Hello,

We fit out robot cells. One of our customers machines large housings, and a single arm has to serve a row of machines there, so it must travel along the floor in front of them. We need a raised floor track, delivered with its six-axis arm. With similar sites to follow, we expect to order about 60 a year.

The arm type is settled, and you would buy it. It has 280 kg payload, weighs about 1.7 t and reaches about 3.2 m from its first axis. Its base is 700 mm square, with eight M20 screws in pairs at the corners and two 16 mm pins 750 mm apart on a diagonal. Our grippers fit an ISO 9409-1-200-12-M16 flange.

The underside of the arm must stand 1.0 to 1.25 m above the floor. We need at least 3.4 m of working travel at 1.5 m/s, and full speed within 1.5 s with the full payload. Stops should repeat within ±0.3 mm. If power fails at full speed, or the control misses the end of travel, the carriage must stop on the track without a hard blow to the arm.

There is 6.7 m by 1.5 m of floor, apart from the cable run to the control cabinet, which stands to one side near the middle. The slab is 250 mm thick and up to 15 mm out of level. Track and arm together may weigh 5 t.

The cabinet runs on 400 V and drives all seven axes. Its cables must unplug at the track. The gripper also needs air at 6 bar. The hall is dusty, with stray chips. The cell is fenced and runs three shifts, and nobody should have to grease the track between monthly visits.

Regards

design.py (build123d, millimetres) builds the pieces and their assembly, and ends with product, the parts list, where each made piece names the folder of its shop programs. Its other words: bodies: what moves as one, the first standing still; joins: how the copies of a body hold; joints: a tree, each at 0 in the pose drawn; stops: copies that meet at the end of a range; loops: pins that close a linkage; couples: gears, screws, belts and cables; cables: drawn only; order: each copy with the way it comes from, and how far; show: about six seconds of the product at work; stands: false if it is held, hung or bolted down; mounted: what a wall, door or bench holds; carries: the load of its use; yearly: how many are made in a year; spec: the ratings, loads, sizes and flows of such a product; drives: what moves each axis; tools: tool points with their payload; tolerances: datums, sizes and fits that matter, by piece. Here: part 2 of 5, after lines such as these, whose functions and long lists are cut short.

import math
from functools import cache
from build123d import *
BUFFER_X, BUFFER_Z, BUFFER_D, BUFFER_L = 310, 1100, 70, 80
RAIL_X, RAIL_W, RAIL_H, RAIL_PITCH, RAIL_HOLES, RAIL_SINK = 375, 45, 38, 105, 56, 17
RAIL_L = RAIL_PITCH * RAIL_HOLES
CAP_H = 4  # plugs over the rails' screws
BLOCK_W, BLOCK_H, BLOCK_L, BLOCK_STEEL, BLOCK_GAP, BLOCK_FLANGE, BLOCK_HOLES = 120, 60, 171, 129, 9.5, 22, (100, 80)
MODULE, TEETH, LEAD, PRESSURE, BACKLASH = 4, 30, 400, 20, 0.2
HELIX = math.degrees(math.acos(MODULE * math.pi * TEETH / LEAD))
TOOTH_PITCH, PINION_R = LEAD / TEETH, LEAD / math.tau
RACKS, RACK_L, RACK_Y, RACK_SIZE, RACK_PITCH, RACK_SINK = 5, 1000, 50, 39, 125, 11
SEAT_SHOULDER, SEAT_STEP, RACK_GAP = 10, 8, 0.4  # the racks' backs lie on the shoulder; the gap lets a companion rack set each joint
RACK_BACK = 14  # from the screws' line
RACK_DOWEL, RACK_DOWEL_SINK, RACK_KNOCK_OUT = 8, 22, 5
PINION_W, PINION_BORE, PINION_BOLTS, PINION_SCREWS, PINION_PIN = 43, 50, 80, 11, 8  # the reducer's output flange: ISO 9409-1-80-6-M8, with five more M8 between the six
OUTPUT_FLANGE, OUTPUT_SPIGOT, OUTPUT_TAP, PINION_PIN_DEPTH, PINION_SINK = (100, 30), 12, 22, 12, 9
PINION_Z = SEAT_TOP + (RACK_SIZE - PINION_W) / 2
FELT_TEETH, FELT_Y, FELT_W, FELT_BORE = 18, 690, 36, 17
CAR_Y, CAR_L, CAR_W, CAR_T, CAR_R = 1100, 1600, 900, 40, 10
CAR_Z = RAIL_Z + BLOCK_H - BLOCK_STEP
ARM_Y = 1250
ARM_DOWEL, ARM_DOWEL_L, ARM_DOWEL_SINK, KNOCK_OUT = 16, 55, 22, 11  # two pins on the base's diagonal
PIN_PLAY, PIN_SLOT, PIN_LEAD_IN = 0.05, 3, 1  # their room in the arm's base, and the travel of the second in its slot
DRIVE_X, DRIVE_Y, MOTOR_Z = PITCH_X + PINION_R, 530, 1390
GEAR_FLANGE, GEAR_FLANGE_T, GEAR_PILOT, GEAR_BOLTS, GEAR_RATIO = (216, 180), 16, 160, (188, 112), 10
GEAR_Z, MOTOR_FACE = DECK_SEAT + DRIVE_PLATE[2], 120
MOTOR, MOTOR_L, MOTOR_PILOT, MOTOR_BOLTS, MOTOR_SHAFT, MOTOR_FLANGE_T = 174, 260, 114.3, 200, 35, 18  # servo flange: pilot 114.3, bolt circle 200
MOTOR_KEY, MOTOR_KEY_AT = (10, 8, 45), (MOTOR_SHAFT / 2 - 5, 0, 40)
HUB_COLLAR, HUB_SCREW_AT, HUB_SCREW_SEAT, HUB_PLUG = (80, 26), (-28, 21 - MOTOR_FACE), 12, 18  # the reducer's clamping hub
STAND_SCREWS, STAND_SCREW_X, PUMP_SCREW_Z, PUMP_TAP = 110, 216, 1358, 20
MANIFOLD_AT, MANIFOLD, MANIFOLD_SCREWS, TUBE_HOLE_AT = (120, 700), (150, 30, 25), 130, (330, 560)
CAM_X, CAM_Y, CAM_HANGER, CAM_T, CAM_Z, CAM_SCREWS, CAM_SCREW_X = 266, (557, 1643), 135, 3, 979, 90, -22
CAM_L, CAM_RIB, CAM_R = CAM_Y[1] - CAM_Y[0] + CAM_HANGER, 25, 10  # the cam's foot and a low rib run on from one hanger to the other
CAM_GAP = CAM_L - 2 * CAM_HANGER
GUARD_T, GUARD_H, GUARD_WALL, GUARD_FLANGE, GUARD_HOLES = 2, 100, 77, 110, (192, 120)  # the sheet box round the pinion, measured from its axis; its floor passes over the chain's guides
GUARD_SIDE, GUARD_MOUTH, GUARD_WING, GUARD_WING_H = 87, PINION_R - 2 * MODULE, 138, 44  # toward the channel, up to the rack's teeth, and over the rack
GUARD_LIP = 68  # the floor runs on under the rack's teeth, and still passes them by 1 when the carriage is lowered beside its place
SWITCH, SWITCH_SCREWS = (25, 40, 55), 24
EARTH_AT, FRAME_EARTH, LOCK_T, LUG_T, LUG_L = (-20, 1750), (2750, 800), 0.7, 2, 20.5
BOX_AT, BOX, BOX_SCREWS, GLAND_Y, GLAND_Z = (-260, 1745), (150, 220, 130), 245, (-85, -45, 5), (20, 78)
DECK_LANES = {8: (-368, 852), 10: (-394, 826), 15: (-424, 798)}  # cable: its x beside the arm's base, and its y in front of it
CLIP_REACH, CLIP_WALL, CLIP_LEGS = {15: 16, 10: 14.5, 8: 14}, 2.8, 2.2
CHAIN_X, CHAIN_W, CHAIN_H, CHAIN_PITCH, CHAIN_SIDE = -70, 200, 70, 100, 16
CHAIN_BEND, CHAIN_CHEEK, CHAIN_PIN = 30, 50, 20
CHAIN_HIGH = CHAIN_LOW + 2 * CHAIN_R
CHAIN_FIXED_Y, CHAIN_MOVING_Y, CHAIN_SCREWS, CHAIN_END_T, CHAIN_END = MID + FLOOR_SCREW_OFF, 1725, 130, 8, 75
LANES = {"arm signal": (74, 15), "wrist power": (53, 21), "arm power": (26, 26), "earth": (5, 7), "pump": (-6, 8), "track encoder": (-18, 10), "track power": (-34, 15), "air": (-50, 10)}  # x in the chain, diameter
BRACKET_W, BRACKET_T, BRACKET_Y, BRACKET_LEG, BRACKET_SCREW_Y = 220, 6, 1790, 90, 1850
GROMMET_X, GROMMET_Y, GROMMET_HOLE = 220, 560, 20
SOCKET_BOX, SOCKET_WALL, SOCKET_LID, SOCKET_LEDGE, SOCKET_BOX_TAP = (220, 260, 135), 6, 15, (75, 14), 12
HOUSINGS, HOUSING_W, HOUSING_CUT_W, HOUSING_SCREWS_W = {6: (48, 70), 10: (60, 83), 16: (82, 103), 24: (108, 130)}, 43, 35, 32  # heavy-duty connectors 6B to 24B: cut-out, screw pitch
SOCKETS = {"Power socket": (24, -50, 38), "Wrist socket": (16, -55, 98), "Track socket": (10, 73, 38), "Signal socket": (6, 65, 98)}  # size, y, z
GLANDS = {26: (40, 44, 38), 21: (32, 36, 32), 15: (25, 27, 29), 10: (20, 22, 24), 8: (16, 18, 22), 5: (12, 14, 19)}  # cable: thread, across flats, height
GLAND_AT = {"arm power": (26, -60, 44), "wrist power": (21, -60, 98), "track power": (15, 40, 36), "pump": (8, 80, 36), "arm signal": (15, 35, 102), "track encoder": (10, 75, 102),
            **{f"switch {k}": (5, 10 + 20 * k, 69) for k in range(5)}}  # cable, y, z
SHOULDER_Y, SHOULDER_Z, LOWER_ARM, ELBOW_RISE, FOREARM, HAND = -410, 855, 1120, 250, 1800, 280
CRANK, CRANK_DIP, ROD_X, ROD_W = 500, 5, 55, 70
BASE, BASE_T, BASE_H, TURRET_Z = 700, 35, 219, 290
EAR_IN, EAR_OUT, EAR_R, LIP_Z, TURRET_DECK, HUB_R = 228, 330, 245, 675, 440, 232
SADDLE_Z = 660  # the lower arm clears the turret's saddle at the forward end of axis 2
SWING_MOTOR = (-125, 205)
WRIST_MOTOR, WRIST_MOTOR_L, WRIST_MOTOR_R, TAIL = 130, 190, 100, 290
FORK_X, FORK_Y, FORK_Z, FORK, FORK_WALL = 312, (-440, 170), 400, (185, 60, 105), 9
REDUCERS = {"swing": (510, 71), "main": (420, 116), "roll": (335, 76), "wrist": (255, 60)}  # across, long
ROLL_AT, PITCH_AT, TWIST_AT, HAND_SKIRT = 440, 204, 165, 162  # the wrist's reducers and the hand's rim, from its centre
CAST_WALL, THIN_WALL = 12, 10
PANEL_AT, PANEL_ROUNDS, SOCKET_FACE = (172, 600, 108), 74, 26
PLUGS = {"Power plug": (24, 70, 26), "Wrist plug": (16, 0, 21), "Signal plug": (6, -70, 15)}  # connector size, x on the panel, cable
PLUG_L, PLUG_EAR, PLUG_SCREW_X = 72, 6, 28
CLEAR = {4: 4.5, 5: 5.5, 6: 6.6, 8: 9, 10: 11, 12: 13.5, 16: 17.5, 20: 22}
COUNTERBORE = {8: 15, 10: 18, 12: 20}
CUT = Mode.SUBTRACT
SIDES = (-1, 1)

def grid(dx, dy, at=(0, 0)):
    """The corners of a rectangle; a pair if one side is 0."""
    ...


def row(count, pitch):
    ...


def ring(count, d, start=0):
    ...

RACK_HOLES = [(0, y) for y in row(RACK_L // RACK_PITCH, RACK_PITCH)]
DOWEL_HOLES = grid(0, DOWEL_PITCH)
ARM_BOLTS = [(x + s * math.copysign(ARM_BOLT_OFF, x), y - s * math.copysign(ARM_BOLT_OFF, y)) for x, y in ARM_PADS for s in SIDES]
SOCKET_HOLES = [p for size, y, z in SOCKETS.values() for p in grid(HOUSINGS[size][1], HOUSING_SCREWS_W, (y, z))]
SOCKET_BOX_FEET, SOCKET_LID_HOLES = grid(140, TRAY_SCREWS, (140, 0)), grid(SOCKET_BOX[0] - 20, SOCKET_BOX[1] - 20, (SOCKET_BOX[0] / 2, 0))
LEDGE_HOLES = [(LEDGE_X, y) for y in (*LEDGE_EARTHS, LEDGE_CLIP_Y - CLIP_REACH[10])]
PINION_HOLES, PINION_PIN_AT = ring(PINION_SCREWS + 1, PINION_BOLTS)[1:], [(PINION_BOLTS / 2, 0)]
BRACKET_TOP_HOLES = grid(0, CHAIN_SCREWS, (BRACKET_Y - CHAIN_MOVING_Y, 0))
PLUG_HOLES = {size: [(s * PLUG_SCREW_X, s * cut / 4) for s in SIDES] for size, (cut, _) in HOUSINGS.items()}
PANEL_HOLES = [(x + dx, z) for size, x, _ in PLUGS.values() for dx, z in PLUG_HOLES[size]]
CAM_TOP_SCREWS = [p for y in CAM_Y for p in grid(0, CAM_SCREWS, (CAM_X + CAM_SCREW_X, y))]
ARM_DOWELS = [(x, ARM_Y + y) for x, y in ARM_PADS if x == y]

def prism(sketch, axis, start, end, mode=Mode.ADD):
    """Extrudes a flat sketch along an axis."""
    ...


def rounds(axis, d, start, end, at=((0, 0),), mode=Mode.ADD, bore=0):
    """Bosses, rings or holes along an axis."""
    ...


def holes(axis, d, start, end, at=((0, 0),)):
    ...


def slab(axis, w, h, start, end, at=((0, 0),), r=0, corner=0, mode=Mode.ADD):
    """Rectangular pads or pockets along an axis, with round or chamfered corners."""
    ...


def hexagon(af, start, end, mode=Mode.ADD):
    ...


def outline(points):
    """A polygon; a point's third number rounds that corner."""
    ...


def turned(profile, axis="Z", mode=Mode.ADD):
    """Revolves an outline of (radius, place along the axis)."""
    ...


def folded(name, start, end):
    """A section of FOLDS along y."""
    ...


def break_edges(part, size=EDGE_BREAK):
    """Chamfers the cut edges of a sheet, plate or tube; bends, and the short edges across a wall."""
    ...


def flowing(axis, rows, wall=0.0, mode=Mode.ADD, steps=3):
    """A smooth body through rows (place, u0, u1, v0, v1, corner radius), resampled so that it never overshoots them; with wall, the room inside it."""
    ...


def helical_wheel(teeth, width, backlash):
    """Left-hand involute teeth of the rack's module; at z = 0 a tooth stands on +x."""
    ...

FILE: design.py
def make_chain_bracket():
    """x runs along the track, toward the arm."""
    with BuildPart() as bracket:
        folded("bracket", -BRACKET_W / 2, BRACKET_W / 2)
        holes("Z", CLEAR[8], 0, BRACKET_T, grid(0, CHAIN_SCREWS, (BRACKET_Y - BRACKET_SCREW_Y, 0)))
        holes("Z", 6, BRACKET_T, CHAIN_HIGH, BRACKET_TOP_HOLES)
    return bracket.part


def make_switch_cam():
    """Keeps each switch covered from where it trips until the buffers are shut. The grease lines pass between its two hangers."""
    with BuildPart() as cam:
        folded("cam", -CAM_L / 2, CAM_L / 2)
        slab("X", CAM_GAP, 2 * (CAR_Z - CAM_Z - CAM_RIB), 2 * CAM_SCREW_X, CAM_T, r=CAM_R, mode=CUT)
        break_edges(cam.part)
        holes("Z", CLEAR[6], -CAM_T, 0, [(x - CAM_X, y - CAR_Y) for x, y in CAM_TOP_SCREWS])
    return cam.part


def make_pinion_guard():
    """x runs along the track, y from the pinion's axis toward the rack; z = 0 lies under the carriage. Its wings pass over the rack."""
    with BuildPart() as side:
        folded("guard side", 4 - GUARD_WALL, GUARD_WALL - 4)
    with BuildPart() as guard:
        folded("guard", 4 - GUARD_SIDE, GUARD_WING)
        slab("X", 2 * (GUARD_WING - GUARD_MOUTH), 2 * (GUARD_H - GUARD_WING_H), -GUARD_FLANGE, GUARD_FLANGE, [(GUARD_WING, -GUARD_H)], mode=CUT)
        slab("Z", 2 * (GUARD_WALL - 4), GUARD_LIP, -GUARD_H, GUARD_T - GUARD_H, [(0, GUARD_LIP / 2)])  # the floor's lip, between the end walls' bends
        add(Rot(Z=-90) * side.part)
        holes("Z", CLEAR[6], -GUARD_T, 0, grid(*GUARD_HOLES))
        holes("Z", 8, -GUARD_H, GUARD_T - GUARD_H, [(x, y) for x in row(4, 30) for y in row(3, 30)])  # let chips fall through
    return guard.part


# ---------------------------------------------------------------- standard parts

@cache
def cap_screw(d, length):
    """ISO 4762."""
    head, key = {4: (7, 3), 5: (8.5, 4), 6: (10, 5), 8: (13, 6), 10: (16, 8), 12: (18, 10), 16: (24, 14), 20: (30, 17)}[d]
    with BuildPart() as screw:
        turned([(0, -length), (d / 2 - 0.6, -length), (d / 2, 0.6 - length), (d / 2, 0), (head / 2, 0), (head / 2, 0.9 * d), (head / 2 - 0.1 * d, d), (0, d)])
        hexagon(key, 0.45 * d, d, CUT)
    return screw.part


@cache
def button_screw(d, length):
    """ISO 7380."""
    head, high, key = {5: (9.5, 2.75, 3), 6: (10.5, 3.3, 4)}[d]
    with BuildPart() as screw:
        turned([(0, -length), (d / 2 - 0.6, -length), (d / 2, 0.6 - length), (d / 2, 0), (head / 2, 0), (head / 2, 0.15 * high), (0.38 * head, 0.7 * high), (0.24 * head, high), (0, high)])
        hexagon(key, 0.4 * high, high, CUT)
    return screw.part


def make_clamp_screw():
    """ISO 10642 M8x20."""
    with BuildPart() as screw:
        turned([(0, -20), (3.2, -20), (4, -19.2), (4, -4.96), (8.96, 0), (0, 0)])
        hexagon(5, -3, 0, CUT)
    return screw.part


def hex_screw(d, length):
    """ISO 4017."""
    af, high = {10: (16, 6.4), 20: (30, 12.5)}[d]
    with BuildPart() as screw:
        turned([(0, -length), (d / 2 - 0.6, -length), (d / 2, 0.6 - length), (d / 2, 0), (0, 0)])
        hexagon(af, 0, high)
    return screw.part


def make_earth_washer():
    """DIN 6798 A, M6; its teeth aren't drawn."""
    with BuildPart() as part:
        rounds("Z", 11, 0, LOCK_T, bore=6.4)
    return part.part


def make_earth_lug():
    """Its barrel points to +x."""
    with BuildPart() as lug:
        rounds("Z", 11, 0, LUG_T)
        slab("Z", 14, 6, 0, LUG_T, [(7, 0)])
        rounds("X", 6.8, LUG_L - 9, LUG_L, [(0, 3.4)], bore=4.8)
        holes("Z", 6.4, 0, LUG_T)
    return lug.part


@cache
def nut(d):
    """ISO 4032."""
    af, high = {4: (7, 3.2), 6: (10, 5.2), 8: (13, 6.8), 10: (16, 8.4), 12: (18, 10.8), 16: (24, 14.8), 20: (30, 18)}[d]
    with BuildPart() as part:
        hexagon(af, 0, high)
        turned([(d / 2, 0), (af / 2, 0), (0.6 * af, 0.08 * af), (0.6 * af, high - 0.08 * af), (af / 2, high), (d / 2, high)], mode=Mode.INTERSECT)
    return part.part


@cache
def washer(d):
    """ISO 7089."""
    bore, outside, t = {8: (8.4, 16, 1.6), 12: (13, 24, 2.5), 16: (17, 30, 3), 20: (21, 37, 3)}[d]
    with BuildPart() as part:
        rounds("Z", outside, 0, t, bore=bore)
    return part.part


def pin(d, start, end, lead):
    with BuildPart() as part:
        turned([(0, start), (d / 2 - lead, start), (d / 2, start + lead), (d / 2, end - lead), (d / 2 - lead, end), (0, end)])
    return part.part


def make_large_washer():
    with BuildPart() as part:
        rounds("Z", 25, 0, 1.5, bore=6.4)
    return part.part


def make_rail_cap():
    with BuildPart() as cap:
        r = COUNTERBORE[12] / 2 + 0.02
        turned([(0, -CAP_H), (r - 0.5, -CAP_H), (r, 0.5 - CAP_H), (r, 0), (0, 0)])
    return cap.part


def make_lid_screw():
    """Pan-head tapping screw 4.2 x 9.5."""
    with BuildPart() as screw:
        turned([(0, -9.5), (0.4, -9.5), (2.1, -6.14), (2.1, 0), (4, 0), (4, 2), (2.6, 3.5), (0, 3.5)])
        for size in ((4.2, 0.9), (0.9, 4.2)):
            slab("Z", *size, 1.5, 3.5, mode=CUT)
    return screw.part


def make_gland(cable):
    """Brass cable gland, closed on its cable; its thread points to -z."""
    d, af, high = GLANDS[cable]
    with BuildPart() as gland:
        turned([(0, -SOCKET_WALL), (d / 2, -SOCKET_WALL), (d / 2, 0.85 * high), (0.4 * (d + cable) - 0.25 * cable, high), (0, high)])
        for start, end in ((0, 0.15), (0.35, 0.75)):
            hexagon(af, start * high, end * high)
        holes("Z", cable, -SOCKET_WALL, high)
    return gland.part


def make_reducer_plug():
    """DIN 908 M18x1.5."""
    with BuildPart() as plug:
        r = HUB_PLUG / 2
        turned([(0, -12), (r - 0.9, -12), (r, -11.1), (r, 0), (11.5, 0), (11.5, 4), (0, 4)])
        hexagon(8, -3.5, 4, CUT)
    return plug.part


def make_grease_fitting():
    with BuildPart() as fitting:
        hexagon(12, 0, 4)
        turned([(0, -5), (2.4, -5), (3, -4.4), (3, 0), (5.9, 0), (5.9, 16.5), (4, 16.5), (4, 17.6), (5, 17.6), (5, 19), (0, 19)])
        holes("Z", 3, -5, 2)
        holes("Z", 6.2, 2, 19)
    return fitting.part


def make_p_clip(d):
    """Band and rubber lining; the cable runs along y, the screw stands at +x."""
    with BuildPart() as clip:
        r, end = d / 2 + CLIP_WALL, CLIP_REACH[d] + 7.5
        prism(outline([(-r, 0, r - 0.5), (end, 0), (end, CLIP_LEGS), (r, CLIP_LEGS), (r, 2 * r, r - 0.5), (-r, 2 * r, r - 0.5)]), "Y", -7.5, 7.5)
        holes("Y", d, -7.5, 7.5, [(0, r)])
        holes("Z", 6.4, 0, CLIP_LEGS, [(CLIP_REACH[d], 0)])
    return clip.part


def make_key(w, h, length):
    """DIN 6885 A, along z."""
    with BuildPart() as key:
        with BuildSketch() as section:
            SlotOverall(length, w, rotation=90)
        prism(section.sketch, "X", 0, h)
    return key.part


def make_grommet(sheet):
    """The sheet lies under z = 0."""
    with BuildPart() as grommet:
        r = GROMMET_HOLE / 2
        turned([(7.5, 2, 0.4), (12.5, 2, 0.8), (12.5, 0, 0.8), (r, 0), (r, -sheet), (12.5, -sheet, 0.8), (12.5, -sheet - 2, 0.8), (7.5, -sheet - 2, 0.4)])
    return grommet.part


# ---------------------------------------------------------------- bought units of the track

def rail_section(play):
    w, waist, h = RAIL_W / 2 + play, RAIL_W / 2 - 6 + play, RAIL_H
    return outline([(s * x, z) for s in SIDES for x, z in ((w, 0), (w, 0.45 * h), (waist, 0.58 * h), (waist, 0.68 * h), (w, 0.8 * h), (w, h - 2 + play), (w - 2, h + play))[::s]])


def make_rail():
    with BuildPart() as rail:
        prism(rail_section(0), "Y", -RAIL_L / 2, RAIL_L / 2)
        at = [(0, y) for y in row(RAIL_HOLES, RAIL_PITCH)]
        holes("Z", 14, 0, RAIL_H, at)
        holes("Z", COUNTERBORE[12], RAIL_H - RAIL_SINK, RAIL_H, at)
    return rail.part


def make_guide_block():
    with BuildPart() as block:
        slab("Z", 86, BLOCK_STEEL, BLOCK_GAP, BLOCK_H)
        slab("Z", BLOCK_W, BLOCK_STEEL, BLOCK_H - BLOCK_FLANGE, BLOCK_H)
        slab("Z", 84, BLOCK_L, BLOCK_GAP, BLOCK_H - 2, r=3)  # end caps and seals
        rounds("Y", 10, -BLOCK_L / 2 - 12, 0, [(0, BLOCK_H - 12)])  # grease inlet
        prism(rail_section(0.05), "Y", -BLOCK_L, BLOCK_L, CUT)
        holes("Z", 12, BLOCK_H - BLOCK_FLANGE, BLOCK_H, grid(*BLOCK_HOLES))
    return block.part


def make_rack():
    """x from the screws' line; teeth toward +x."""
    with BuildPart() as rack:
        tips, slant = RACK_SIZE - RACK_BACK, math.tan(math.radians(HELIX))
        flank = math.tan(math.radians(PRESSURE)) / math.cos(math.radians(HELIX))
        slab("Z", RACK_SIZE, RACK_L - RACK_GAP, 0, RACK_SIZE, [(tips - RACK_SIZE / 2, 0)])
        with BuildSketch() as gaps:
            with Locations(*((tips - MODULE, y - slant * RACK_SIZE / 2) for y in row(round(RACK_L / TOOTH_PITCH) + 2, TOOTH_PITCH))):
                Polygon(*((x, s * (TOOTH_PITCH / 4 + x * flank)) for s in SIDES for x in (-1.25 * MODULE, 1.1 * MODULE)[::-s]), align=None)
        extrude(gaps.sketch, RACK_SIZE * math.hypot(1, slant), dir=(0, slant, 1), mode=CUT)
        holes("Z", CLEAR[10], 0, RACK_SIZE, RACK_HOLES)
        holes("Z", 17, RACK_SIZE - RACK_SINK, RACK_SIZE, RACK_HOLES)
        holes("Z", RACK_DOWEL, 0, RACK_SIZE, DOWEL_HOLES)
    return rack.part


def make_pinion():
    with BuildPart() as pinion:
        helical_wheel(TEETH, PINION_W, BACKLASH)
        r = PINION_BORE / 2
        turned([(0, 0), (r + 1, 0), (r, 1), (r, PINION_W - 1), (r + 1, PINION_W), (0, PINION_W)], mode=CUT)
        holes("Z", CLEAR[8], 0, PINION_W, PINION_HOLES)
        holes("Z", COUNTERBORE[8], 0, PINION_SINK, PINION_HOLES)
        holes("Z", PINION_PIN + 0.03, 0, PINION_W, PINION_PIN_AT)
    return pinion.part


def make_felt_pinion():
    with BuildPart() as wheel:
        helical_wheel(FELT_TEETH, FELT_W - 0.2, 2 * BACKLASH)
        holes("Z", FELT_BORE, 0, FELT_W)
    return wheel.part


def make_buffer():
    with BuildPart() as buffer:
        r = BUFFER_D / 2
        turned([(0, -38), (5.4, -38), (6, -37.4), (6, 0), (r, 0), (r, 22), (r - 4, 26), (r, 30), (r, 46), (r - 4, 50), (r, 54), (r, BUFFER_L, 20), (0, BUFFER_L)])
    return buffer.part


def servo_case(size, length, pilot, bolts, shaft, grooves=False):
    """Flange face on z = 0, shaft toward +z, plugs toward +x. The room holds stator bore, brake and bearings."""
    with BuildPart() as case:
        slab("Z", size, size, -MOTOR_FLANGE_T, 0, corner=0.05 * size)
        slab("Z", size, size, -length, -MOTOR_FLANGE_T, corner=0.17 * size)
        rounds("Z", pilot - 0.03, 0, 4)
        if grooves:
            holes("Z", 24, -length, -MOTOR_FLANGE_T, ring(4, bolts, 45))
        holes("Z", CLEAR[12], -MOTOR_FLANGE_T, 0, ring(4, bolts, 45))
        slab("X", 0.3 * size, 0.3 * size, 0, size / 2 + 14, [(0, 0.2 * size - length)], r=5)
        rounds("X", 0.22 * size, 0, size / 2 + 40, [(0, 0.2 * size - length)])  # power and brake plug
        r, s = 0.27 * size, shaft / 2 + 0.05
        turned([(0, 4), (s, 4), (s, -30), (r, -30), (r, 75 - length), (s, 75 - length), (s, 55 - length), (r + 10, 55 - length), (r + 10, 35 - length), (s, 35 - length), (s, -length), (0, -length)], mode=CUT)
    return case.part


def servo_rotor(size, length, shaft, reach, keyed=False):
    """Shaft, magnet core, brake disc and encoder disc."""
    with BuildPart() as rotor:
        r, s = 0.27 * size - 1, shaft / 2
        turned([(0, reach), (s - 1, reach), (s, reach - 1), (s, -30.1), (r, -30.1), (r, 75.1 - length), (s, 75.1 - length), (s, 52 - length), (r + 8, 52 - length), (r + 8, 38 - length), (s, 38 - length),
                (s, -10 - length), (r - 12, -10 - length), (r - 12, -14 - length), (0, -14 - length)])
        if keyed:
            with Locations(MOTOR_KEY_AT):
                add(make_key(*MOTOR_KEY), mode=CUT)
    return rotor.part


def servo_cap(size):
    """The encoder's cover; it stands on z = 0 and points to -z."""
    with BuildPart() as cap:
        slab("Z", size, size, -0.13 * size, 0, corner=0.27 * size)
        turned([(0, 0), (0.46 * size, 0), (0.46 * size, -0.13 * size), (0.4 * size, -0.25 * size, 6), (0.24 * size, -0.25 * size), (0.22 * size, -0.32 * size, 4), (0, -0.32 * size)])
        rounds("X", 20, 0, size / 2 + 12, [(0, -0.13 * size)])  # encoder plug
        holes("Z", 0.6 * size, -0.18 * size, 0)
    return cap.part

def make_reducer_case():
    """Flange face on z = 0, output down, motor toward -y."""
    with BuildPart() as case:
        high = MOTOR_Z - GEAR_Z
        slab("Z", *GEAR_FLANGE, 0, GEAR_FLANGE_T, r=12)
        turned([(0, -70), (55, -70), (55, -12), (GEAR_PILOT / 2 - 1, -12), (GEAR_PILOT / 2 - 0.015, -11), (GEAR_PILOT / 2 - 0.015, 0), (85, 0), (85, 36), (95, 40), (95, 58), (92, 58), (92, 62), (96, 62), (96, 128, 4), (0, 128)])
        prism(outline([(-75, 128), (80, 128), (80, high + 10, 10), (10, high + 80, 10), (-75, high + 80)]), "X", -66, 66)
        slab("Y", MOTOR, MOTOR, -MOTOR_FACE, -75, [(0, high)], corner=9)
        holes("Z", CLEAR[12], 0, GEAR_FLANGE_T, grid(*GEAR_BOLTS))
        holes("Y", 12, -MOTOR_FACE, 28 - MOTOR_FACE, [(x, high + z) for x, z in ring(4, MOTOR_BOLTS, 45)])
        holes("Y", MOTOR_PILOT, -MOTOR_FACE, 6 - MOTOR_FACE, [(0, high)])
        holes("Y", 60.1, -MOTOR_FACE, 0, [(0, high)])
        holes("Y", HUB_COLLAR[0] + 4, -MOTOR_FACE, HUB_COLLAR[1] + 11 - MOTOR_FACE, [(0, high)])
        holes("Z", HUB_PLUG, high, high + MOTOR, [HUB_SCREW_AT])  # for the hub's screw and its key
        turned([(0, -70), (35.05, -70), (35.05, 44.9), (76, 44.9), (76, 115.1), (20.05, 115.1), (20.05, high - 62), (0, high - 62)], mode=CUT)
        slab("Z", 104, 114, high - 62, high + 48, [(0, -5)], r=8, mode=CUT)
    return case.part


def make_reducer_output():
    """Flange with its spigot, planet carrier and bevel wheel; their teeth aren't drawn."""
    with BuildPart() as shaft:
        face, high, r, (d, t) = PINION_Z + PINION_W - GEAR_Z, MOTOR_Z - GEAR_Z, PINION_BORE / 2 - 0.005, OUTPUT_FLANGE
        end = face - OUTPUT_SPIGOT
        turned([(0, end), (r - 1, end), (r, end + 1), (r, face), (d / 2, face), (d / 2, face + t), (35, face + t), (35, 45), (75, 45), (75, 115), (20, 115), (20, high - 58), (45, high - 58), (45, high - 46), (25, high - 26), (0, high - 26)])
        holes("Z", 8, face, face + OUTPUT_TAP, PINION_HOLES)
        holes("Z", PINION_PIN, face, face + PINION_PIN_DEPTH, PINION_PIN_AT)
    return shaft.part


def make_reducer_input():
    """Slit clamping hub and bevel pinion, along y from the output's axis."""
    with BuildPart() as hub:
        r, mouth, bore = HUB_COLLAR[0] / 2, 8 - MOTOR_FACE, MOTOR_SHAFT / 2
        root = mouth + HUB_COLLAR[1]
        turned([(bore + 1, mouth), (r, mouth), (r, root), (30, root), (30, -61.9), (45, -61.9), (45, -46), (25, -26), (0, -26), (0, 72 - MOTOR_FACE), (bore, 72 - MOTOR_FACE), (bore, mouth + 1)], "Y")
        slab("Y", 21, MOTOR_KEY[0], mouth, 66 - MOTOR_FACE, [(10.5, 0)], mode=CUT)
        slab("Y", r, 2, mouth, root, [(-r / 2, 0)], mode=CUT)
        slab("Y", r, 2 * r, root, root + 2, [(-r / 2, 0)], mode=CUT)
        holes("Z", 8, -r, 0, [HUB_SCREW_AT])
        holes("Z", CLEAR[8], 0, r, [HUB_SCREW_AT])
        holes("Z", COUNTERBORE[8], HUB_SCREW_SEAT, r, [HUB_SCREW_AT])
    return hub.part


def make_pump_tank():
    """x = 0 lies on the stand, z = 0 at its screws."""
    with BuildPart() as tank:
        slab("Z", 130, 170, -14, 10, [(65, 0)], r=6)
        slab("Z", 112, 150, 10, 118, [(66, 0)], r=10)
        slab("Z", 118, 156, 118, 126, [(66, 0)], r=12)
        slab("Z", 104, 142, 14, 116, [(66, 0)], r=6, mode=CUT)
        rounds("Z", 44, 126, 134, [(80, 30)])  # filler cap
        rounds("Y", 18, -82, -73, [(32, 66)])  # level switch
        holes("X", 8, 0, PUMP_TAP, grid(STAND_SCREWS, 0))
    return tank.part


def make_pump_body():
    with BuildPart() as body:
        slab("Z", 110, 150, -146, -14, [(66, 0)], r=10)
        fillet(body.edges().group_by(Axis.Z)[0], 8)
        slab("Y", 72, 56, -75, -73, [(60, -72)], r=4, mode=CUT)  # timer's panel
        slab("X", 70, 90, 119, 121, [(0, -85)], r=4, mode=CUT)
        slab("X", 26, 84, 119, 125, [(-22, -86)], r=6)  # sight glass
        rounds("Z", 14, -160, -146, grid(0, 110, (50, 0)))  # plug and outlet
    return body.part


def make_manifold():
    with BuildPart() as block:
        slab("Z", *MANIFOLD[:2], -MANIFOLD[2], 0, r=2)
        rounds("Y", 11, 0, MANIFOLD[1] / 2 + 20, [(x, -MANIFOLD[2] / 2) for x in row(7, 16)])
        rounds("Y", 13, -MANIFOLD[1] / 2 - 14, 0, [(48, -MANIFOLD[2] / 2)])
        holes("Z", CLEAR[6], -MANIFOLD[2], 0, grid(MANIFOLD_SCREWS, 0))
    return block.part


def make_switch():
    """Sensing face up; z = 0 at its screws."""
    with BuildPart() as switch:
        slab("Z", *SWITCH[:2], -20, SWITCH[2] - 20, [(-SWITCH[0] / 2, 0)], r=3)
        rounds("Z", 12, -32, -20, [(-SWITCH[0] / 2, 0)])
        holes("X", CLEAR[5], -SWITCH[0], 0, grid(SWITCH_SCREWS, 0))
    return switch.part


def make_junction_box():
    """The chain's cables come in on +x, those for motor and pump leave on -x."""
    with BuildPart() as box:
        w, length, h = BOX
        slab("Z", w, length, 0, h - 22, r=10)
        slab("Z", w + 4, length + 4, h - 22, h, r=12)
        slab("Z", 50, BOX_SCREWS + 22, 0, 4, r=6)
        slab("Z", w - 6, length - 6, 3, h - 3, r=7, mode=CUT)
        slab("Z", 40, 190, 3, 90)  # two tiers of terminals
        slab("Z", w - 6, 2, 3, h - 3, [(0, sum(GLAND_Y[1:]) / 2)])  # earthed partition between the 400 V and the low-voltage terminals
        for s, z in zip(SIDES, GLAND_Z):
            for y, d in zip(GLAND_Y, DECK_LANES):
                rounds("X", GLANDS[d][1], s * (w / 2 - 1), s * (w / 2 + 16), [(y, z)])
                holes("X", d, s * (w / 2 - 4), s * (w / 2 + 16), [(y, z)])
        holes("Z", CLEAR[6], 0, 4, grid(0, BOX_SCREWS))
    return box.part


def make_socket_box():
    """The sockets stand in its front, the glands in its back; the ledge behind it is the earth bar."""
    (length, w, h), wall = SOCKET_BOX, SOCKET_WALL
    with BuildPart() as box:
        slab("Z", length, w, 0, h, [(length / 2, 0)], r=8)
        slab("Z", SOCKET_LEDGE[0] + 20, w, 0, SOCKET_LEDGE[1], [(length + SOCKET_LEDGE[0] / 2 - 10, 0)], r=8)
        slab("Z", length - 2 * wall, w - 2 * wall, 4, h, [(length / 2, 0)], r=4, mode=CUT)
        rounds("Z", 16, 4, SOCKET_BOX_TAP + 4, SOCKET_BOX_FEET)
        rounds("Z", 16, h - 18, h, SOCKET_LID_HOLES)
        holes("Z", 6, 0, SOCKET_BOX_TAP, SOCKET_BOX_FEET)
        holes("Z", 6, h - 18, h, SOCKET_LID_HOLES)
        holes("Z", 6, 0, SOCKET_LEDGE[1], LEDGE_HOLES)
        for size, y, z in SOCKETS.values():
            slab("X", HOUSINGS[size][0], HOUSING_CUT_W, 0, wall, [(y, z)], r=3, mode=CUT)
        holes("X", 4, 0, wall, SOCKET_HOLES)
        for cable, y, z in GLAND_AT.values():
            holes("X", GLANDS[cable][0], length - wall, length, [(y, z)])
    return box.part


def make_socket_lid():
    """With its gasket, which isn't drawn."""
    length, w, _ = SOCKET_BOX
    with BuildPart() as lid:
        slab("Z", length, w, 0, SOCKET_LID, [(length / 2, 0)], r=8)
        fillet(lid.edges().group_by(Axis.Z)[-1], 2)
        slab("Z", length - 2 * SOCKET_WALL, w - 2 * SOCKET_WALL, 0, SOCKET_LID - 3, [(length / 2, 0)], r=36, mode=CUT)
        holes("Z", CLEAR[6], 0, SOCKET_LID, SOCKET_LID_HOLES)
    return lid.part


def make_socket(name):
    """Panel housing of a heavy-duty connector with its pin insert, mouth toward -x."""
    cut, screws = HOUSINGS[SOCKETS[name][0]]
    with BuildPart() as socket:
        slab("X", screws + 10, HOUSING_W, -5, 0, r=4)
        slab("X", cut + 10, HOUSING_W - 1, -28, -5, r=5)
        slab("X", cut - 4, HOUSING_CUT_W - 4, 0, 22, r=3)
        slab("X", cut - 2, HOUSING_CUT_W - 3, -28, -14, r=3, mode=CUT)
        slab("X", 4, 4, -28, -14, [(cut / 4, HOUSING_CUT_W / 2 - 3)])  # key
        rounds("X", 4, -24, -14, [(y, z) for y in row(cut // 17, 15) for z in row(3, 8)])
        holes("X", CLEAR[4], -5, 0, grid(screws, HOUSING_SCREWS_W))
    return socket.part


def chain_cheeks(pins=(), eyes=()):
    """Side plates from y = 0 to one pitch, with an inner cheek at each pin and an outer cheek at each eye. Their ends stop the chain when straight, and at its tightest bend."""
    inner, outer, h = CHAIN_W / 2 - CHAIN_SIDE, CHAIN_W / 2, CHAIN_H / 2
    half, gap, notch = (inner + outer) / 2, 0.3, h * math.tan(math.radians(CHAIN_BEND / 2))
    plate = outline([(y + s * dy, z) for s, y in ((1, 0), (-1, CHAIN_PITCH)) for dy, z in ((gap + notch, h), (gap, 0), (gap, -h))[::s]])
    for s in SIDES:
        prism(plate, "X", s * inner, s * outer)
        for y in pins:
            holes("X", CHAIN_CHEEK + 0.6, s * (half - 0.1), s * outer, [(y, 0)])
            rounds("X", CHAIN_CHEEK, s * inner, s * (half - 0.1), [(y, 0)])
            rounds("X", CHAIN_PIN - 0.1, s * inner, s * (outer - 1), [(y, 0)])
        for y in eyes:
            holes("X", CHAIN_CHEEK + 0.6, s * inner, s * (half + 0.1), [(y, 0)])
            rounds("X", CHAIN_CHEEK, s * (half + 0.1), s * outer, [(y, 0)])
            holes("X", CHAIN_PIN, s * inner, s * outer, [(y, 0)])


def make_chain_link(**ends):
    with BuildPart() as link:
        chain_cheeks(**ends)
        slab("X", 32, 7, CHAIN_SIDE - CHAIN_W / 2, CHAIN_W / 2 - CHAIN_SIDE, grid(0, CHAIN_H - 7, (CHAIN_PITCH / 2, 0)), r=2)
    return link.part


def make_chain_end(moving):
    """An end bracket with the bar that clamps the cables; its screws stand CHAIN_END from its pin."""
    with BuildPart() as end:
        chain_cheeks(pins=[0]) if moving else chain_cheeks(eyes=[CHAIN_PITCH])
        y, under = (CHAIN_END, 1) if moving else (CHAIN_PITCH - CHAIN_END, -1)
        z = under * (CHAIN_H / 2 + 1)
        slab("Z", CHAIN_W, 40, z, z - under * CHAIN_END_T, [(0, y)])
        holes("Z", CLEAR[6], z, z - under * CHAIN_END_T, grid(CHAIN_SCREWS, 0, (0, y)))
        bar = (CHAIN_PITCH - 14, CHAIN_PITCH - 2) if moving else (2, 14)
        slab("Y", CHAIN_W - CHAIN_SIDE, 40, *bar)
        for x, d in LANES.values():
            holes("Y", d, *bar, [(x, 0)])
    return end.part


# ---------------------------------------------------------------- the arm, bought whole

# Rows of the castings: place, then from and to across, from and to in depth, and the corner radius
TURRET_ROWS = [(TURRET_Z + 35, -272, 272, -345, 262, 110), (400, -298, 298, -470, 250, 100), (550, -320, 320, -572, 60, 70), (LIP_Z, -329, 329, -616, -90, 50), (SHOULDER_Z - 40, -329, 329, -628, -190, 40)]
TURRET_ROOM = [(z, u0, u1, v0 + slant, v1, r) for (z, u0, u1, v0, v1, r), slant in zip(TURRET_ROWS, (26, 9, 2, 0, 0))]  # the slanted front keeps its wall
LOWER_ARM_ROWS = [(-150, -108, 86, -70, 110, 18), (-50, -112, 88, -178, 170, 20), (250, -140, 116, -236, 150, 34), (540, -178, 178, -238, 116, 48), (830, -226, 226, -178, 102, 48), (LOWER_ARM, -240, 240, -104, 100, 36)]
FOREARM_ROWS = [(ROLL_AT + 20 - FOREARM, -150, 150, 100, 400, 146), (-1250, -114, 114, 136, 364, 110), (-800, -110, 110, 140, 360, 100), (-420, -118, 118, 115, 372, 85), (-150, -150, 150, 70, 410, 90), (120, -172, 172, 70, 430, 90), (TAIL, -176, 176, 80, 428, 90)]
WRIST_ROWS = [(110, -244, -170, -122, 122, 24), (190, -236, -150, -116, 116, 30), (265, -200, 20, -108, 108, 70), (330, -146, 140, -138, 138, 132)]
PACK_ROWS = [(-860, -60, 60, 510, 630, 56), (-560, -72, 72, 505, 645, 56), (-220, -110, 90, 530, 700, 46), (0, -170, 110, 568, 740, 36), (254, -170, 110, 568, 740, 36)]
CRANK_PIN = (CRANK * math.cos(math.radians(CRANK_DIP)), -CRANK * math.sin(math.radians(CRANK_DIP)))
FORK_IN, FORK_OUT, EYE_R, HORN_EYE = 152, 246, 62, (-258, -95)
BEARINGS = {"Elbow": (80, 125, 29), "Rod": (60, 95, 23), "Crank": (120, 165, 29)}  # taper rollers 32016, 32012 and 32924: bore, outside, width
ELBOW_SEAT, ROD_SEAT, CRANK_SEAT, CLEVIS = 160, 11, 91, 42  # the bearings' shoulders, and the cheeks at the forearm's tail
CRANK_STOP, CRANK_STOP_AT = (50, 40, 16), (153, 185)
SLEEVE_BORE, HARNESS_RING, HARNESS, HARNESS_CLAMP_H = 87, 56, (30, 14, 8, 14, 8, 14, 8), 30  # the leads through the first axis
GEAR_FACE, WHEEL_Y, DRIVE_SHAFTS = 24, (178, 206, 234), ((77.9, 60), (59.9, 40), (39.9, 24))
# Each of axes 5 and 6 turns the corner in the wrist by a bevel pair, a slanted cross shaft, a taper pinion, an idler and an input gear on axis 5
APEX_Y, CROSS_SLANT, IDLER_Y, IDLER_PIN, PINION_CONE, MITRE, GEAR_PLAY = 318, 28, 112, 24, 7, (26, 42), 0.2
TRAINS = {"Pitch": ((46, 62), (40, 24.1), (-220, -206), (50, 30.1)), "Twist": ((26, 40), (24, 0), (-236, -222), (30, 0))}  # bevels' cone distances, cross shaft, the gears' faces in x, input shaft
COLLAR, END_PLAY = 6, 0.1  # the shafts' nuts are drawn as collars, and their needle bearings are left out
BEVEL_CONE, IDLER_CONE, CROSS_REACH = (90 + CROSS_SLANT) / 2, CROSS_SLANT - PINION_CONE, (APEX_Y - IDLER_Y) / math.sin(math.radians(CROSS_SLANT))
CROSS_AT = Pos(0, APEX_Y, 0) * Rot(Z=90 + CROSS_SLANT)  # y along the cross shafts


def make_joint_case(size):
    """A cycloidal reducer's pin ring and housing, along z toward its output."""
    d, length = REDUCERS[size]
    with BuildPart() as case:
        turned([(r * d, z * length) for r, z in ((0.4, 0), (0.5, 0), (0.5, 0.96), (0.4, 0.96), (0.4, 0.6), (0.355, 0.6), (0.355, 0.36), (0.4, 0.36))])
    return case.part


def bearing(bore, outside, width):
    """Both rings as one; the rollers aren't drawn."""
    with BuildPart() as part:
        a, b = bore / 2 + 0.03, outside / 2
        turned([(a, 0), (a + 3, 0), (a + 3, 1), (b - 3, 1), (b - 3, 0), (b, 0), (b, width), (b - 3, width), (b - 3, width - 1), (a + 3, width - 1), (a + 3, width), (a, width)])
    return part.part


def make_joint_bearing(size):
    """One of the reducer's two angular contact bearings."""
    d, length = REDUCERS[size]
    return bearing(0.7 * d, 0.8 * d, 0.26 * length)


def make_joint_output(size, bore):
    """The reducer's carrier with its discs and cranks, whose lobes aren't drawn."""
    d, length = REDUCERS[size]
    with BuildPart() as carrier:
        a, b = 0.35 * d, 0.385 * d
        turned([(bore / 2, 2), (b, 2), (b, 0.1 * length - 0.05), (a, 0.1 * length - 0.05), (a, 0.86 * length + 0.05), (b, 0.86 * length + 0.05), (b, length), (bore / 2, length)])
    return carrier.part


def make_arm_bolt(d):
    """The head of one of the arm's own screws."""
    with BuildPart() as head:
        turned([(0, 0), (0.75 * d, 0), (0.75 * d, d, 1), (0, d)])
        hexagon(0.85 * d, d / 2, d, CUT)
    return head.part


def make_arm_base():
    with BuildPart() as base:
        slab("Z", BASE, BASE, 0, BASE_T, corner=45)
        turned([(0, BASE_T), (335, BASE_T), (330, 130, 120), (268, 200, 30), (262, BASE_H), (0, BASE_H)])
        slab("Y", 145, 170, 200, 345, [(118, 120)], r=14)
        slab("Y", 255, 200, 340, PANEL_AT[1], [PANEL_AT[::2]], r=14)  # connector box
        turned([(0, 0), (316, 0), (312, 124, 100), (250, 192), (150, 192), (150, BASE_H), (0, BASE_H)], mode=CUT)
        slab("Y", 115, 120, 180, 360, [(118, 110)], r=10, mode=CUT)
        slab("Y", 239, 184, 350, 590, [PANEL_AT[::2]], r=8, mode=CUT)
        slab("Y", 215, 160, 590, PANEL_AT[1], [PANEL_AT[::2]], r=8, mode=CUT)
        first, second = ((x, y - ARM_Y) for x, y in ARM_DOWELS)
        with BuildSketch() as seats:  # the hole places the arm; the slot points at it, and clocks the arm without fixing the pins' distance
            with Locations(first):
                Circle((ARM_DOWEL + PIN_PLAY) / 2)
            with Locations(second):
                SlotCenterToCenter(PIN_SLOT, ARM_DOWEL + PIN_PLAY, rotation=45)
        prism(seats.sketch, "Z", 0, ARM_DOWEL_SINK, CUT)
        chamfer(base.edges(Select.LAST).group_by(Axis.Z)[0], PIN_LEAD_IN)
        holes("Z", CLEAR[20], 0, BASE_T, ARM_BOLTS)
    return base.part


def make_arm_panel():
    """The connector panel at the back of the base, with its three sockets, air inlets and option ports."""
    with BuildPart() as panel:
        slab("Y", 235, 180, 0, 3, r=8)
        rounds("Y", 14, 3, SOCKET_FACE, PANEL_HOLES)
        for size, x, _ in PLUGS.values():
            cut = HOUSINGS[size][0]
            slab("Y", HOUSING_W, cut + 10, 3, SOCKET_FACE, [(x, 0)], r=5)
            slab("Y", HOUSING_CUT_W - 3, cut - 2, 12, SOCKET_FACE, [(x, 0)], r=3, mode=CUT)
        holes("Y", 6, 6, SOCKET_FACE, PANEL_HOLES)
        rounds("Y", 24, 3, 20, [(x, PANEL_ROUNDS) for x in (0, 70)], bore=LANES["air"][1])
        rounds("Y", 22, 3, 16, [(x, -PANEL_ROUNDS) for x in row(3, 70)], bore=12)
    return panel.part


def make_plug(name):
    """Screw-locked hood of a heavy-duty connector, with insert and gland; y = 0 lies on its socket."""
    size, _, cable = PLUGS[name]
    cut, (_, af, high) = HOUSINGS[size][0], GLANDS[cable]
    with BuildPart() as hood:
        slab("Y", HOUSING_W, cut + 10, 0, PLUG_L, r=5)
        fillet(hood.edges().group_by(Axis.Y)[-1], 3)
        slab("Y", HOUSING_CUT_W - 3.4, cut - 2.4, -13, 0, r=3)
        chamfer(hood.edges().group_by(Axis.Y)[0], 1)
        slab("Y", 16, 14, 0, PLUG_EAR, PLUG_HOLES[size], r=1)
        rounds("Y", 0.9 * af, PLUG_L - 3, PLUG_L + high)
        with BuildSketch() as cap_nut:
            RegularPolygon(af / 2, 6, major_radius=False, rotation=30)
        prism(cap_nut.sketch, "Y", PLUG_L + 0.35 * high, PLUG_L + 0.75 * high)
        slab("Y", HOUSING_W - 6, cut + 2, 8, PLUG_L - 5, r=3, mode=CUT)
        holes("Y", cable, PLUG_L - 5, PLUG_L + high)
        holes("Y", CLEAR[6], 0, PLUG_EAR, PLUG_HOLES[size])
    return hood.part


def turret_trough(wall=0):
    """Cuts the saddle between the ears, and the trough in which the lower arm and the crank swing."""
    slab("Y", 2 * (EAR_IN + wall), 800, -700, 400, [(0, SADDLE_Z + 400 - wall)], r=42 + wall, mode=CUT)
    front, deck, side = SHOULDER_Y - wall, TURRET_DECK - wall, EAR_IN - 2 + wall
    prism(outline([(front - 170, LIP_Z + 20), (front - 130, LIP_Z - 75 - 0.7 * wall, 80), (SHOULDER_Y + 190, deck, 100), (400, deck), (400, SHOULDER_Z), (front - 170, SHOULDER_Z)]), "X", -side, side, CUT)


def make_turret():
    shoulder, floor = [(SHOULDER_Y, SHOULDER_Z)], TURRET_Z + 20
    with BuildPart() as room:
        flowing("Z", TURRET_ROOM, CAST_WALL)
        slab("Z", 494, 516, floor, TURRET_Z + 40, [(0, -34)], r=100)
        turret_trough(CAST_WALL)
        holes("X", 2 * EAR_R - 30, -EAR_OUT, EAR_OUT, shoulder)
        slab("Z", 700, 700, SHOULDER_Z - 100, SHOULDER_Z, [(0, SHOULDER_Y)], mode=CUT)
        slab("Y", 220, 90, 226, 280, [(75, 385)], mode=CUT)
    with BuildPart() as turret:
        for s in SIDES:
            rounds("X", 2 * EAR_R, s * EAR_IN, s * (EAR_OUT + 2), shoulder)
        rounds("X", 2 * EAR_R + 2, -309, -306, shoulder, CUT, 2 * EAR_R - 4)  # seam of the motor's plate
        flowing("Z", TURRET_ROWS)
        slab("Z", 556, 600, TURRET_Z, TURRET_Z + 45, [(0, -25)], r=90)
        turret_trough()
        rounds("Z", 250, TURRET_DECK - 30, TURRET_DECK + 20, [SWING_MOTOR])
        rounds("Z", 134, TURRET_Z + 30, TURRET_DECK, [SWING_MOTOR])
        for s in SIDES:
            slab("X", FORK[1] + 30, FORK[2] + 10, s * 220, s * FORK_X, [(y, FORK_Z) for y in FORK_Y], r=8)
        add(room.part, mode=CUT)
        prism(outline([(252, 345), (280, 345), (280, 400), (238, 400)]), "X", -20, 170, CUT)  # recess in the back
        holes("Z", 150, TURRET_Z, floor)
        holes("Z", 90, TURRET_DECK - 30, TURRET_DECK + 30)  # cable way
        holes("Z", MOTOR_PILOT, TURRET_Z + 30, TURRET_DECK + 20, [SWING_MOTOR])
        for s in SIDES:
            holes("X", REDUCERS["main"][0], s * (EAR_IN - 5), s * 298, shoulder)
            rounds("X", 290, s * EAR_OUT, s * (EAR_OUT + 22), shoulder)
            with BuildPart(mode=Mode.PRIVATE) as dish:
                turned([(r, s * x) for r, x in ((0, 290), (168, 290), (168, 318), (136, 318), (130, 338), (0, 338))], "X")
            add(Pos(0, SHOULDER_Y, SHOULDER_Z) * dish.part, mode=CUT)
            holes("X", MOTOR_PILOT, s * 290, s * (EAR_OUT + 22), shoulder)
        rounds("Y", 40, SHOULDER_Y - EAR_R - 5, SHOULDER_Y - EAR_R + 20, [(-280, SHOULDER_Z + z) for z in (-5, 50)])  # grease plugs
    return turret.part


def make_crank_stop():
    with BuildPart() as stop:
        slab("Z", *CRANK_STOP[:2], 0, CRANK_STOP[2], r=6)
        fillet(stop.edges().group_by(Axis.Z)[-1], 4)
    return stop.part


def make_fork_pocket():
    """A sleeve for a forklift's tine; the arm is delivered with four."""
    with BuildPart() as pocket:
        slab("Y", FORK[0], FORK[2], -FORK[1] / 2, FORK[1] / 2, [(FORK[0] / 2, 0)], r=16)
        slab("Y", FORK[0] - 2 * FORK_WALL, FORK[2] - 2 * FORK_WALL, -FORK[1] / 2, FORK[1] / 2, [(FORK[0] / 2, 0)], r=8, mode=CUT)
    return pocket.part


def make_harness_horn():
    """Carries the harness past the motor of axis 2; from the ear's face, about that axis."""
    with BuildPart() as horn:
        flowing("X", [(-235, -120, -50, 150, 180, 10), (-150, -135, -10, 110, 205, 16), (0, -150, 20, 150, 232, 18)])
        slab("X", 90, 50, -282, -200, [(-95, 205)], r=8)
        slab("X", 60, 30, -240, -190, [(-88, 180)], r=6)
        holes("Z", 30, 150, 240, [HORN_EYE])
    return horn.part


def make_lower_arm():
    """Upright from axis 2; -y is its front."""
    elbow = [(0, LOWER_ARM)]
    with BuildPart() as room:
        flowing("Z", LOWER_ARM_ROWS, THIN_WALL)
        slab("X", 400, 520 + 2 * THIN_WALL, -FORK_IN - THIN_WALL, FORK_IN + THIN_WALL, [(0, LOWER_ARM + 40)], r=60 + THIN_WALL, mode=CUT)
        holes("X", 200, -FORK_OUT, FORK_OUT, elbow)
        slab("Z", 600, 600, LOWER_ARM - 60, LOWER_ARM + 1, mode=CUT)
        slab("Z", 600, 600, -151, THIN_WALL - 150, mode=CUT)
    with BuildPart() as arm:
        flowing("Z", LOWER_ARM_ROWS)
        for s in SIDES:
            rounds("X", 212, s * FORK_IN, s * FORK_OUT, elbow)
        rounds("X", 2 * HUB_R, -182, -146)
        rounds("X", 2 * HUB_R - 60, -146, -112)
        rounds("X", 2 * HUB_R, 84, 120)
        add(room.part, mode=CUT)
        turned([(0, -166), (HUB_R - 14, -166), (HUB_R - 14, -157), (HUB_R - 42, -157), (HUB_R - 42, -121), (100, -121), (100, -90), (0, -90)], "X", CUT)  # cored hubs
        rounds("X", 2 * HUB_R - 24, 94, 120, mode=CUT, bore=190)
        slab("X", 400, 520, -FORK_IN, FORK_IN, [(0, LOWER_ARM + 40)], r=60, mode=CUT)  # the fork
        slab("Z", 130, 190, -200, -100, [(-12, -10)], r=24, mode=CUT)
        slab("Y", 124, 150, -230, -120, [(-12, -40)], r=24, mode=CUT)  # windows
        slab("Y", 124, 200, 100, 230, [(-12, 60)], r=24, mode=CUT)
        for s in SIDES:
            holes("X", BEARINGS["Elbow"][1] - 12, 0, s * FORK_OUT, elbow)
            holes("X", BEARINGS["Elbow"][1], s * ELBOW_SEAT, s * FORK_OUT, elbow)
            holes("X", 156, s * (ELBOW_SEAT + BEARINGS["Elbow"][2] + 4), s * FORK_OUT, elbow)
        holes("X", BEARINGS["Crank"][1] - 12, 60, 120)
        holes("X", BEARINGS["Crank"][1], CRANK_SEAT, 120)
        holes("X", 14, -150, -140, ring(24, 2 * HUB_R - 30))
        holes("X", 10, 84, 88, ring(24, 2 * HUB_R - 14))
    return arm.part


def make_elbow_axle():
    """Along x, with the nuts that preload its bearings."""
    with BuildPart() as axle:
        r, end = BEARINGS["Elbow"][0] / 2, ELBOW_SEAT + BEARINGS["Elbow"][2] + 0.05
        turned([(25, -end - 16), (r + 10, -end - 16), (r + 10, -end), (r, -end), (r, end), (r + 10, end), (r + 10, end + 16), (25, end + 16)], "X")
    return axle.part


def make_rod_pin(start, end, head):
    """Along x from the rod's middle; its head is on -x."""
    with BuildPart() as part:
        r = BEARINGS["Rod"][0] / 2
        turned([(0, start - head), (r + 10, start - head), (r + 10, start), (r, start), (r, end - 1), (r - 1, end), (0, end)], "X")
    return part.part


def make_elbow_cap():
    with BuildPart() as cap:
        turned([(0, 0), (86, 0), (86, 12, 4), (0, 12)])
    return cap.part


def make_crank():
    """About axis 2, with the counterweight; its spigot carries the lower arm's second bearing."""
    with BuildPart() as crank:
        rounds("X", 2 * HUB_R, 124, 182)
        prism(outline([(60, 150), (320, -30, 200), (560, 30, 100), (900, 150), (1000, 20), (560, -130, 200), (60, -220)]), "X", 124, 182)
        prism(outline([(830, 150, 14), (850, 20, 14), (1060, 60, 14), (1060, 270, 14), (960, 250, 14)]), "X", -215, 320)
        prism(outline([(800, 10), (1100, 145), (1100, 300), (800, 300)]), "X", ROD_X - ROD_W / 2 - 8, ROD_X + ROD_W / 2 + 8, CUT)
        rounds("X", 2 * EYE_R, ROD_X + ROD_W / 2 + 0.1, 130, [CRANK_PIN])
        rounds("X", BEARINGS["Crank"][0], CRANK_SEAT - 1, 124)
        rounds("X", 2 * HUB_R - 40, 124, 160, mode=CUT, bore=150)  # cored hub
        holes("X", BEARINGS["Rod"][0], 0, 182, [CRANK_PIN])
        holes("X", 80, 0, 182)
        holes("Y", 18, -HUB_R, 14 - HUB_R, [(153, 0)])  # grease inlet
    return crank.part


def make_link_rod():
    """Upright from its lower eye."""
    eyes = [(0, 0), (0, LOWER_ARM)]
    with BuildPart() as rod:
        rounds("X", 2 * EYE_R, -ROD_W / 2, ROD_W / 2, eyes)
        slab("Z", ROD_W - 8, 72, 0, LOWER_ARM, r=16)
        slab("Z", ROD_W - 28, 52, 80, LOWER_ARM - 80, r=8, mode=CUT)
        holes("X", BEARINGS["Rod"][1] - 10, -ROD_W / 2, ROD_W / 2, eyes)
        for s in SIDES:
            holes("X", BEARINGS["Rod"][1], s * ROD_SEAT, s * ROD_W / 2, eyes)
    return rod.part


def make_forearm():
    """From the elbow; -y is forward."""
    axis = [(0, ELBOW_RISE)]
    with BuildPart() as arm:
        flowing("Y", FOREARM_ROWS)
        rounds("Y", REDUCERS["roll"][0], ROLL_AT - FOREARM, ROLL_AT + 26 - FOREARM, axis)
        prism(outline([(-105, -95, 100), (105, -95, 100), (190, 150), (-260, 170)]), "X", 0.1 - FORK_IN + 6, FORK_IN - 6.1)
        rounds("X", 150, 0.1 - FORK_IN, FORK_IN - 0.1)
        for s in SIDES:  # the tail's clevis
            prism(outline([(90, -20), (CRANK_PIN[0] + 70, CRANK_PIN[1] - 75, 60), (CRANK_PIN[0] + 70, CRANK_PIN[1] + 62, 55), (TAIL - 20, 78), (100, 130)]), "X", ROD_X + s * (ROD_W / 2 + 0.1), ROD_X + s * (ROD_W / 2 + CLEVIS))
            rounds("X", 170, s * 120, s * 176, [(-10, 205)])  # side bosses
            rounds("X", 44, s * 120, s * 190, [(-10, 290), (150, 200)])
        flowing("Y", FOREARM_ROWS[:-1] + [(TAIL - 20, *FOREARM_ROWS[-1][1:])], CAST_WALL, CUT)
        prism(outline([(-80, 60), (80, 60), (140, 130), (-190, 150)]), "X", 22 - FORK_IN, FORK_IN - 22, CUT)
        holes("X", BEARINGS["Elbow"][0], -FORK_IN, FORK_IN)
        holes("X", BEARINGS["Rod"][0], -FORK_IN, FORK_IN, [CRANK_PIN])
        holes("Y", 200, ROLL_AT - FOREARM, ROLL_AT + 30 - FOREARM, axis)
        holes("Y", 80, TAIL - 30, TAIL, [(x, ELBOW_RISE + z) for x, z in ring(3, 2 * WRIST_MOTOR_R, 90)])
        slab("Z", 70, 280, 345, 370, [(0, -660)], r=10)
        slab("Z", 170, 200, 418, 548, [(-20, 125)], r=14)  # the dress pack's stand
        slab("Z", 150, 180, 440, 548, [(-20, 125)], r=8, mode=CUT)
        slab("Z", 250, 240, 548, 560, [(-30, 125)], r=14)
        prism(outline([(-170, 300), (-170, 370), (-262, 440), (-262, 470), (-300, 470), (-300, 410)]), "Y", 130, 170)  # the harness's post
        slab("Z", 76, 90, 465, 570, [(-282, 150)], r=12)
    return arm.part


def make_motor_pinion(d, bore):
    """The bought arm's gears are drawn as their pitch cylinders and cones"""
    with BuildPart() as pinion:
        rounds("Z", d, 0, GEAR_FACE, bore=bore)
    return pinion.part


def make_centre_gear():
    """Passes axis 1's drive from its motor into the hollow reducer."""
    with BuildPart() as gear:
        r = math.hypot(*SWING_MOTOR) - 40.5
        turned([(50, BASE_H + 4), (74.9, BASE_H + 4), (74.9, 343), (r - 14, 343), (r - 14, 335), (r, 335), (r, 335 + GEAR_FACE), (r - 14, 335 + GEAR_FACE), (r - 14, 350), (66, 350), (66, BASE_H + 20), (50, BASE_H + 20)])
    return gear.part


def make_cable_sleeve():
    """Keeps the harness off the centre gear."""
    with BuildPart() as sleeve:
        rounds("Z", 90, BASE_H, TURRET_DECK + 2, bore=SLEEVE_BORE)
    return sleeve.part


def make_harness_clamp():
    """Grips the leads at the top of the sleeve, so that they twist below it and not at the motors' plugs. Each is laid in through a slit."""
    with BuildPart() as clamp:
        rounds("Z", SLEEVE_BORE, -HARNESS_CLAMP_H, 0)
        for d, place in zip(HARNESS, ring(len(HARNESS), HARNESS_RING, 90)):
            holes("Z", d, -HARNESS_CLAMP_H, 0, [place])
        with BuildSketch():
            with PolarLocations(SLEEVE_BORE / 2, len(HARNESS), 90):
                Rectangle(SLEEVE_BORE - HARNESS_RING, 2)
        extrude(amount=-HARNESS_CLAMP_H, mode=CUT)
    return clamp.part


def bevel(train, apex=0):
    """A first bevel gear along y, from its cone's apex."""
    a = math.radians(BEVEL_CONE)
    small, large = ((s * math.sin(a) - GEAR_PLAY, apex + s * math.cos(a)) for s in TRAINS[train][0])
    turned([(0, small[1]), small, large, (large[0], large[1] + 2), (0, large[1] + 2)], "Y")


def idler_cone(x):
    """The cone distance, and the idler's radius, at this x in the wrist."""
    along = x + CROSS_REACH * math.cos(math.radians(CROSS_SLANT))
    return along / math.cos(math.radians(IDLER_CONE)), along * math.tan(math.radians(IDLER_CONE))


def make_drive_shaft(k, train=None):
    """One of the forearm's three shafts, outermost first: its wheel at the back, and in the wrist its bevel gear or the collars at the reducer."""
    (d, bore), front = DRIVE_SHAFTS[k], ROLL_AT - REDUCERS["roll"][1] - FOREARM
    end = APEX_Y + TRAINS[train][0][1] * math.cos(math.radians(BEVEL_CONE)) - FOREARM if train else front
    with BuildPart() as shaft:
        rounds("Y", d, end, WHEEL_Y[k])
        rounds("Y", 2 * WRIST_MOTOR_R - 61, WHEEL_Y[k], WHEEL_Y[k] + GEAR_FACE)
        if train:
            bevel(train, APEX_Y - FOREARM)
            rounds("Y", d + 14, WHEEL_Y[k - 1] + GEAR_FACE + END_PLAY, WHEEL_Y[k])
        if k == 1:
            rounds("Y", d + 14, end, front - COLLAR - 2 * END_PLAY)
        if k == 0:
            for y in (front - COLLAR - END_PLAY, ROLL_AT - 2 - FOREARM + END_PLAY):
                rounds("Y", d + 14, y, y + COLLAR)
            rounds("Y", d, front - COLLAR, front)
        holes("Y", bore, -FOREARM, WHEEL_Y[k] + GEAR_FACE)
        holes("Y", d - 6, ROLL_AT + 60 - FOREARM, WHEEL_Y[k] - 60)  # a thin tube between its ends
    return shaft.part

def make_cross_shaft(train):
    """Along y from the first bevels' apex, to its taper pinion."""
    cones, (d, bore), faces, _ = TRAINS[train]
    a = math.radians(PINION_CONE)
    small, large = ((s * math.sin(a) - GEAR_PLAY, CROSS_REACH - s * math.cos(a)) for s, _ in map(idler_cone, faces))
    with BuildPart() as shaft:
        bevel(train)
        rounds("Y", d, cones[1] * math.cos(math.radians(BEVEL_CONE)), large[1])
        turned([(0, large[1]), large, small, (0, small[1])], "Y")
        if bore:
            holes("Y", bore, 0, CROSS_REACH)
    return shaft.part


def make_idler(train):
    """x as in the wrist."""
    faces = TRAINS[train][2]
    with BuildPart() as idler:
        turned([*((idler_cone(x)[1] - GEAR_PLAY, x) for x in faces), *((IDLER_PIN / 2 + 0.05, x) for x in faces[::-1])], "X")
    return idler.part


def make_input_gear(train):
    """On axis 5. That for pitch is the reducer's hollow input; that for twist passes through it to a mitre gear in the hand."""
    (_, _, faces, (d, bore)), output = TRAINS[train], REDUCERS["wrist"][1] - PITCH_AT
    back, front = (2 - PITCH_AT, output) if bore else (TRAINS["Pitch"][2][0], output + END_PLAY + COLLAR)
    with BuildPart() as gear:
        turned([*((IDLER_Y - idler_cone(x)[1] - GEAR_PLAY, x) for x in faces), *((0, x) for x in faces[::-1])], "X")
        rounds("X", d, faces[1], front + COLLAR if bore else -MITRE[1])
        rounds("X", d + 14, faces[1], back - END_PLAY)
        rounds("X", d + 14, front + END_PLAY, front + END_PLAY + COLLAR)
        if bore:
            holes("X", bore, faces[0], 0)
        else:
            mitre("X")
    return gear.part


def mitre(axis):
    """A gear of the hand's mitre pair, on the negative side of its apex."""
    turned([*((s - GEAR_PLAY, -s) for s in MITRE), *((0, -s) for s in MITRE[::-1])], axis)


def make_sun_shaft():
    """From the wrist's centre down through the reducer of axis 6."""
    d, output = TRAINS["Pitch"][3][0], -TWIST_AT - REDUCERS["wrist"][1]
    with BuildPart() as shaft:
        mitre("Z")
        rounds("Z", TRAINS["Twist"][3][0], -MITRE[1], -TWIST_AT)
        rounds("Z", d, -TWIST_AT, output - COLLAR)
        for z in (END_PLAY - 2 - TWIST_AT, output - END_PLAY - COLLAR):
            rounds("Z", d + 14, z, z + COLLAR)
    return shaft.part


def make_dress_pack():
    """The spring box that pulls the tool's hose back, on its posts; from the elbow."""
    with BuildPart() as pack:
        flowing("Y", PACK_ROWS)
        flowing("Y", PACK_ROWS, 8, CUT)
        rounds("Y", 150, -880, -800, [(0, 570)])
        rounds("Y", 164, -640, -590, [(0, 574)])
        slab("Y", 280, 172, 254, 262, [(-30, 654)], r=36)
        slab("Z", 220, 200, 560, 575, [(-30, 125)], r=8)
        slab("Z", 24, 60, 382, 530, [(x, y) for x in row(2, 70) for y in (-760, -560)], r=4)
        slab("Y", 110, 14, -800, -520, [(0, 377)])
    return pack.part


def make_hose_guide():
    """Stands behind the wrist; from the forearm's axis."""
    with BuildPart() as guide:
        prism(outline([(-95, 135), (95, 135), (95, 235, 20), (50, 285, 20), (-50, 285, 20), (-95, 235, 20)]), "Y", 0, 26)
        holes("Y", REDUCERS["roll"][0], 0, 26)
    return guide.part
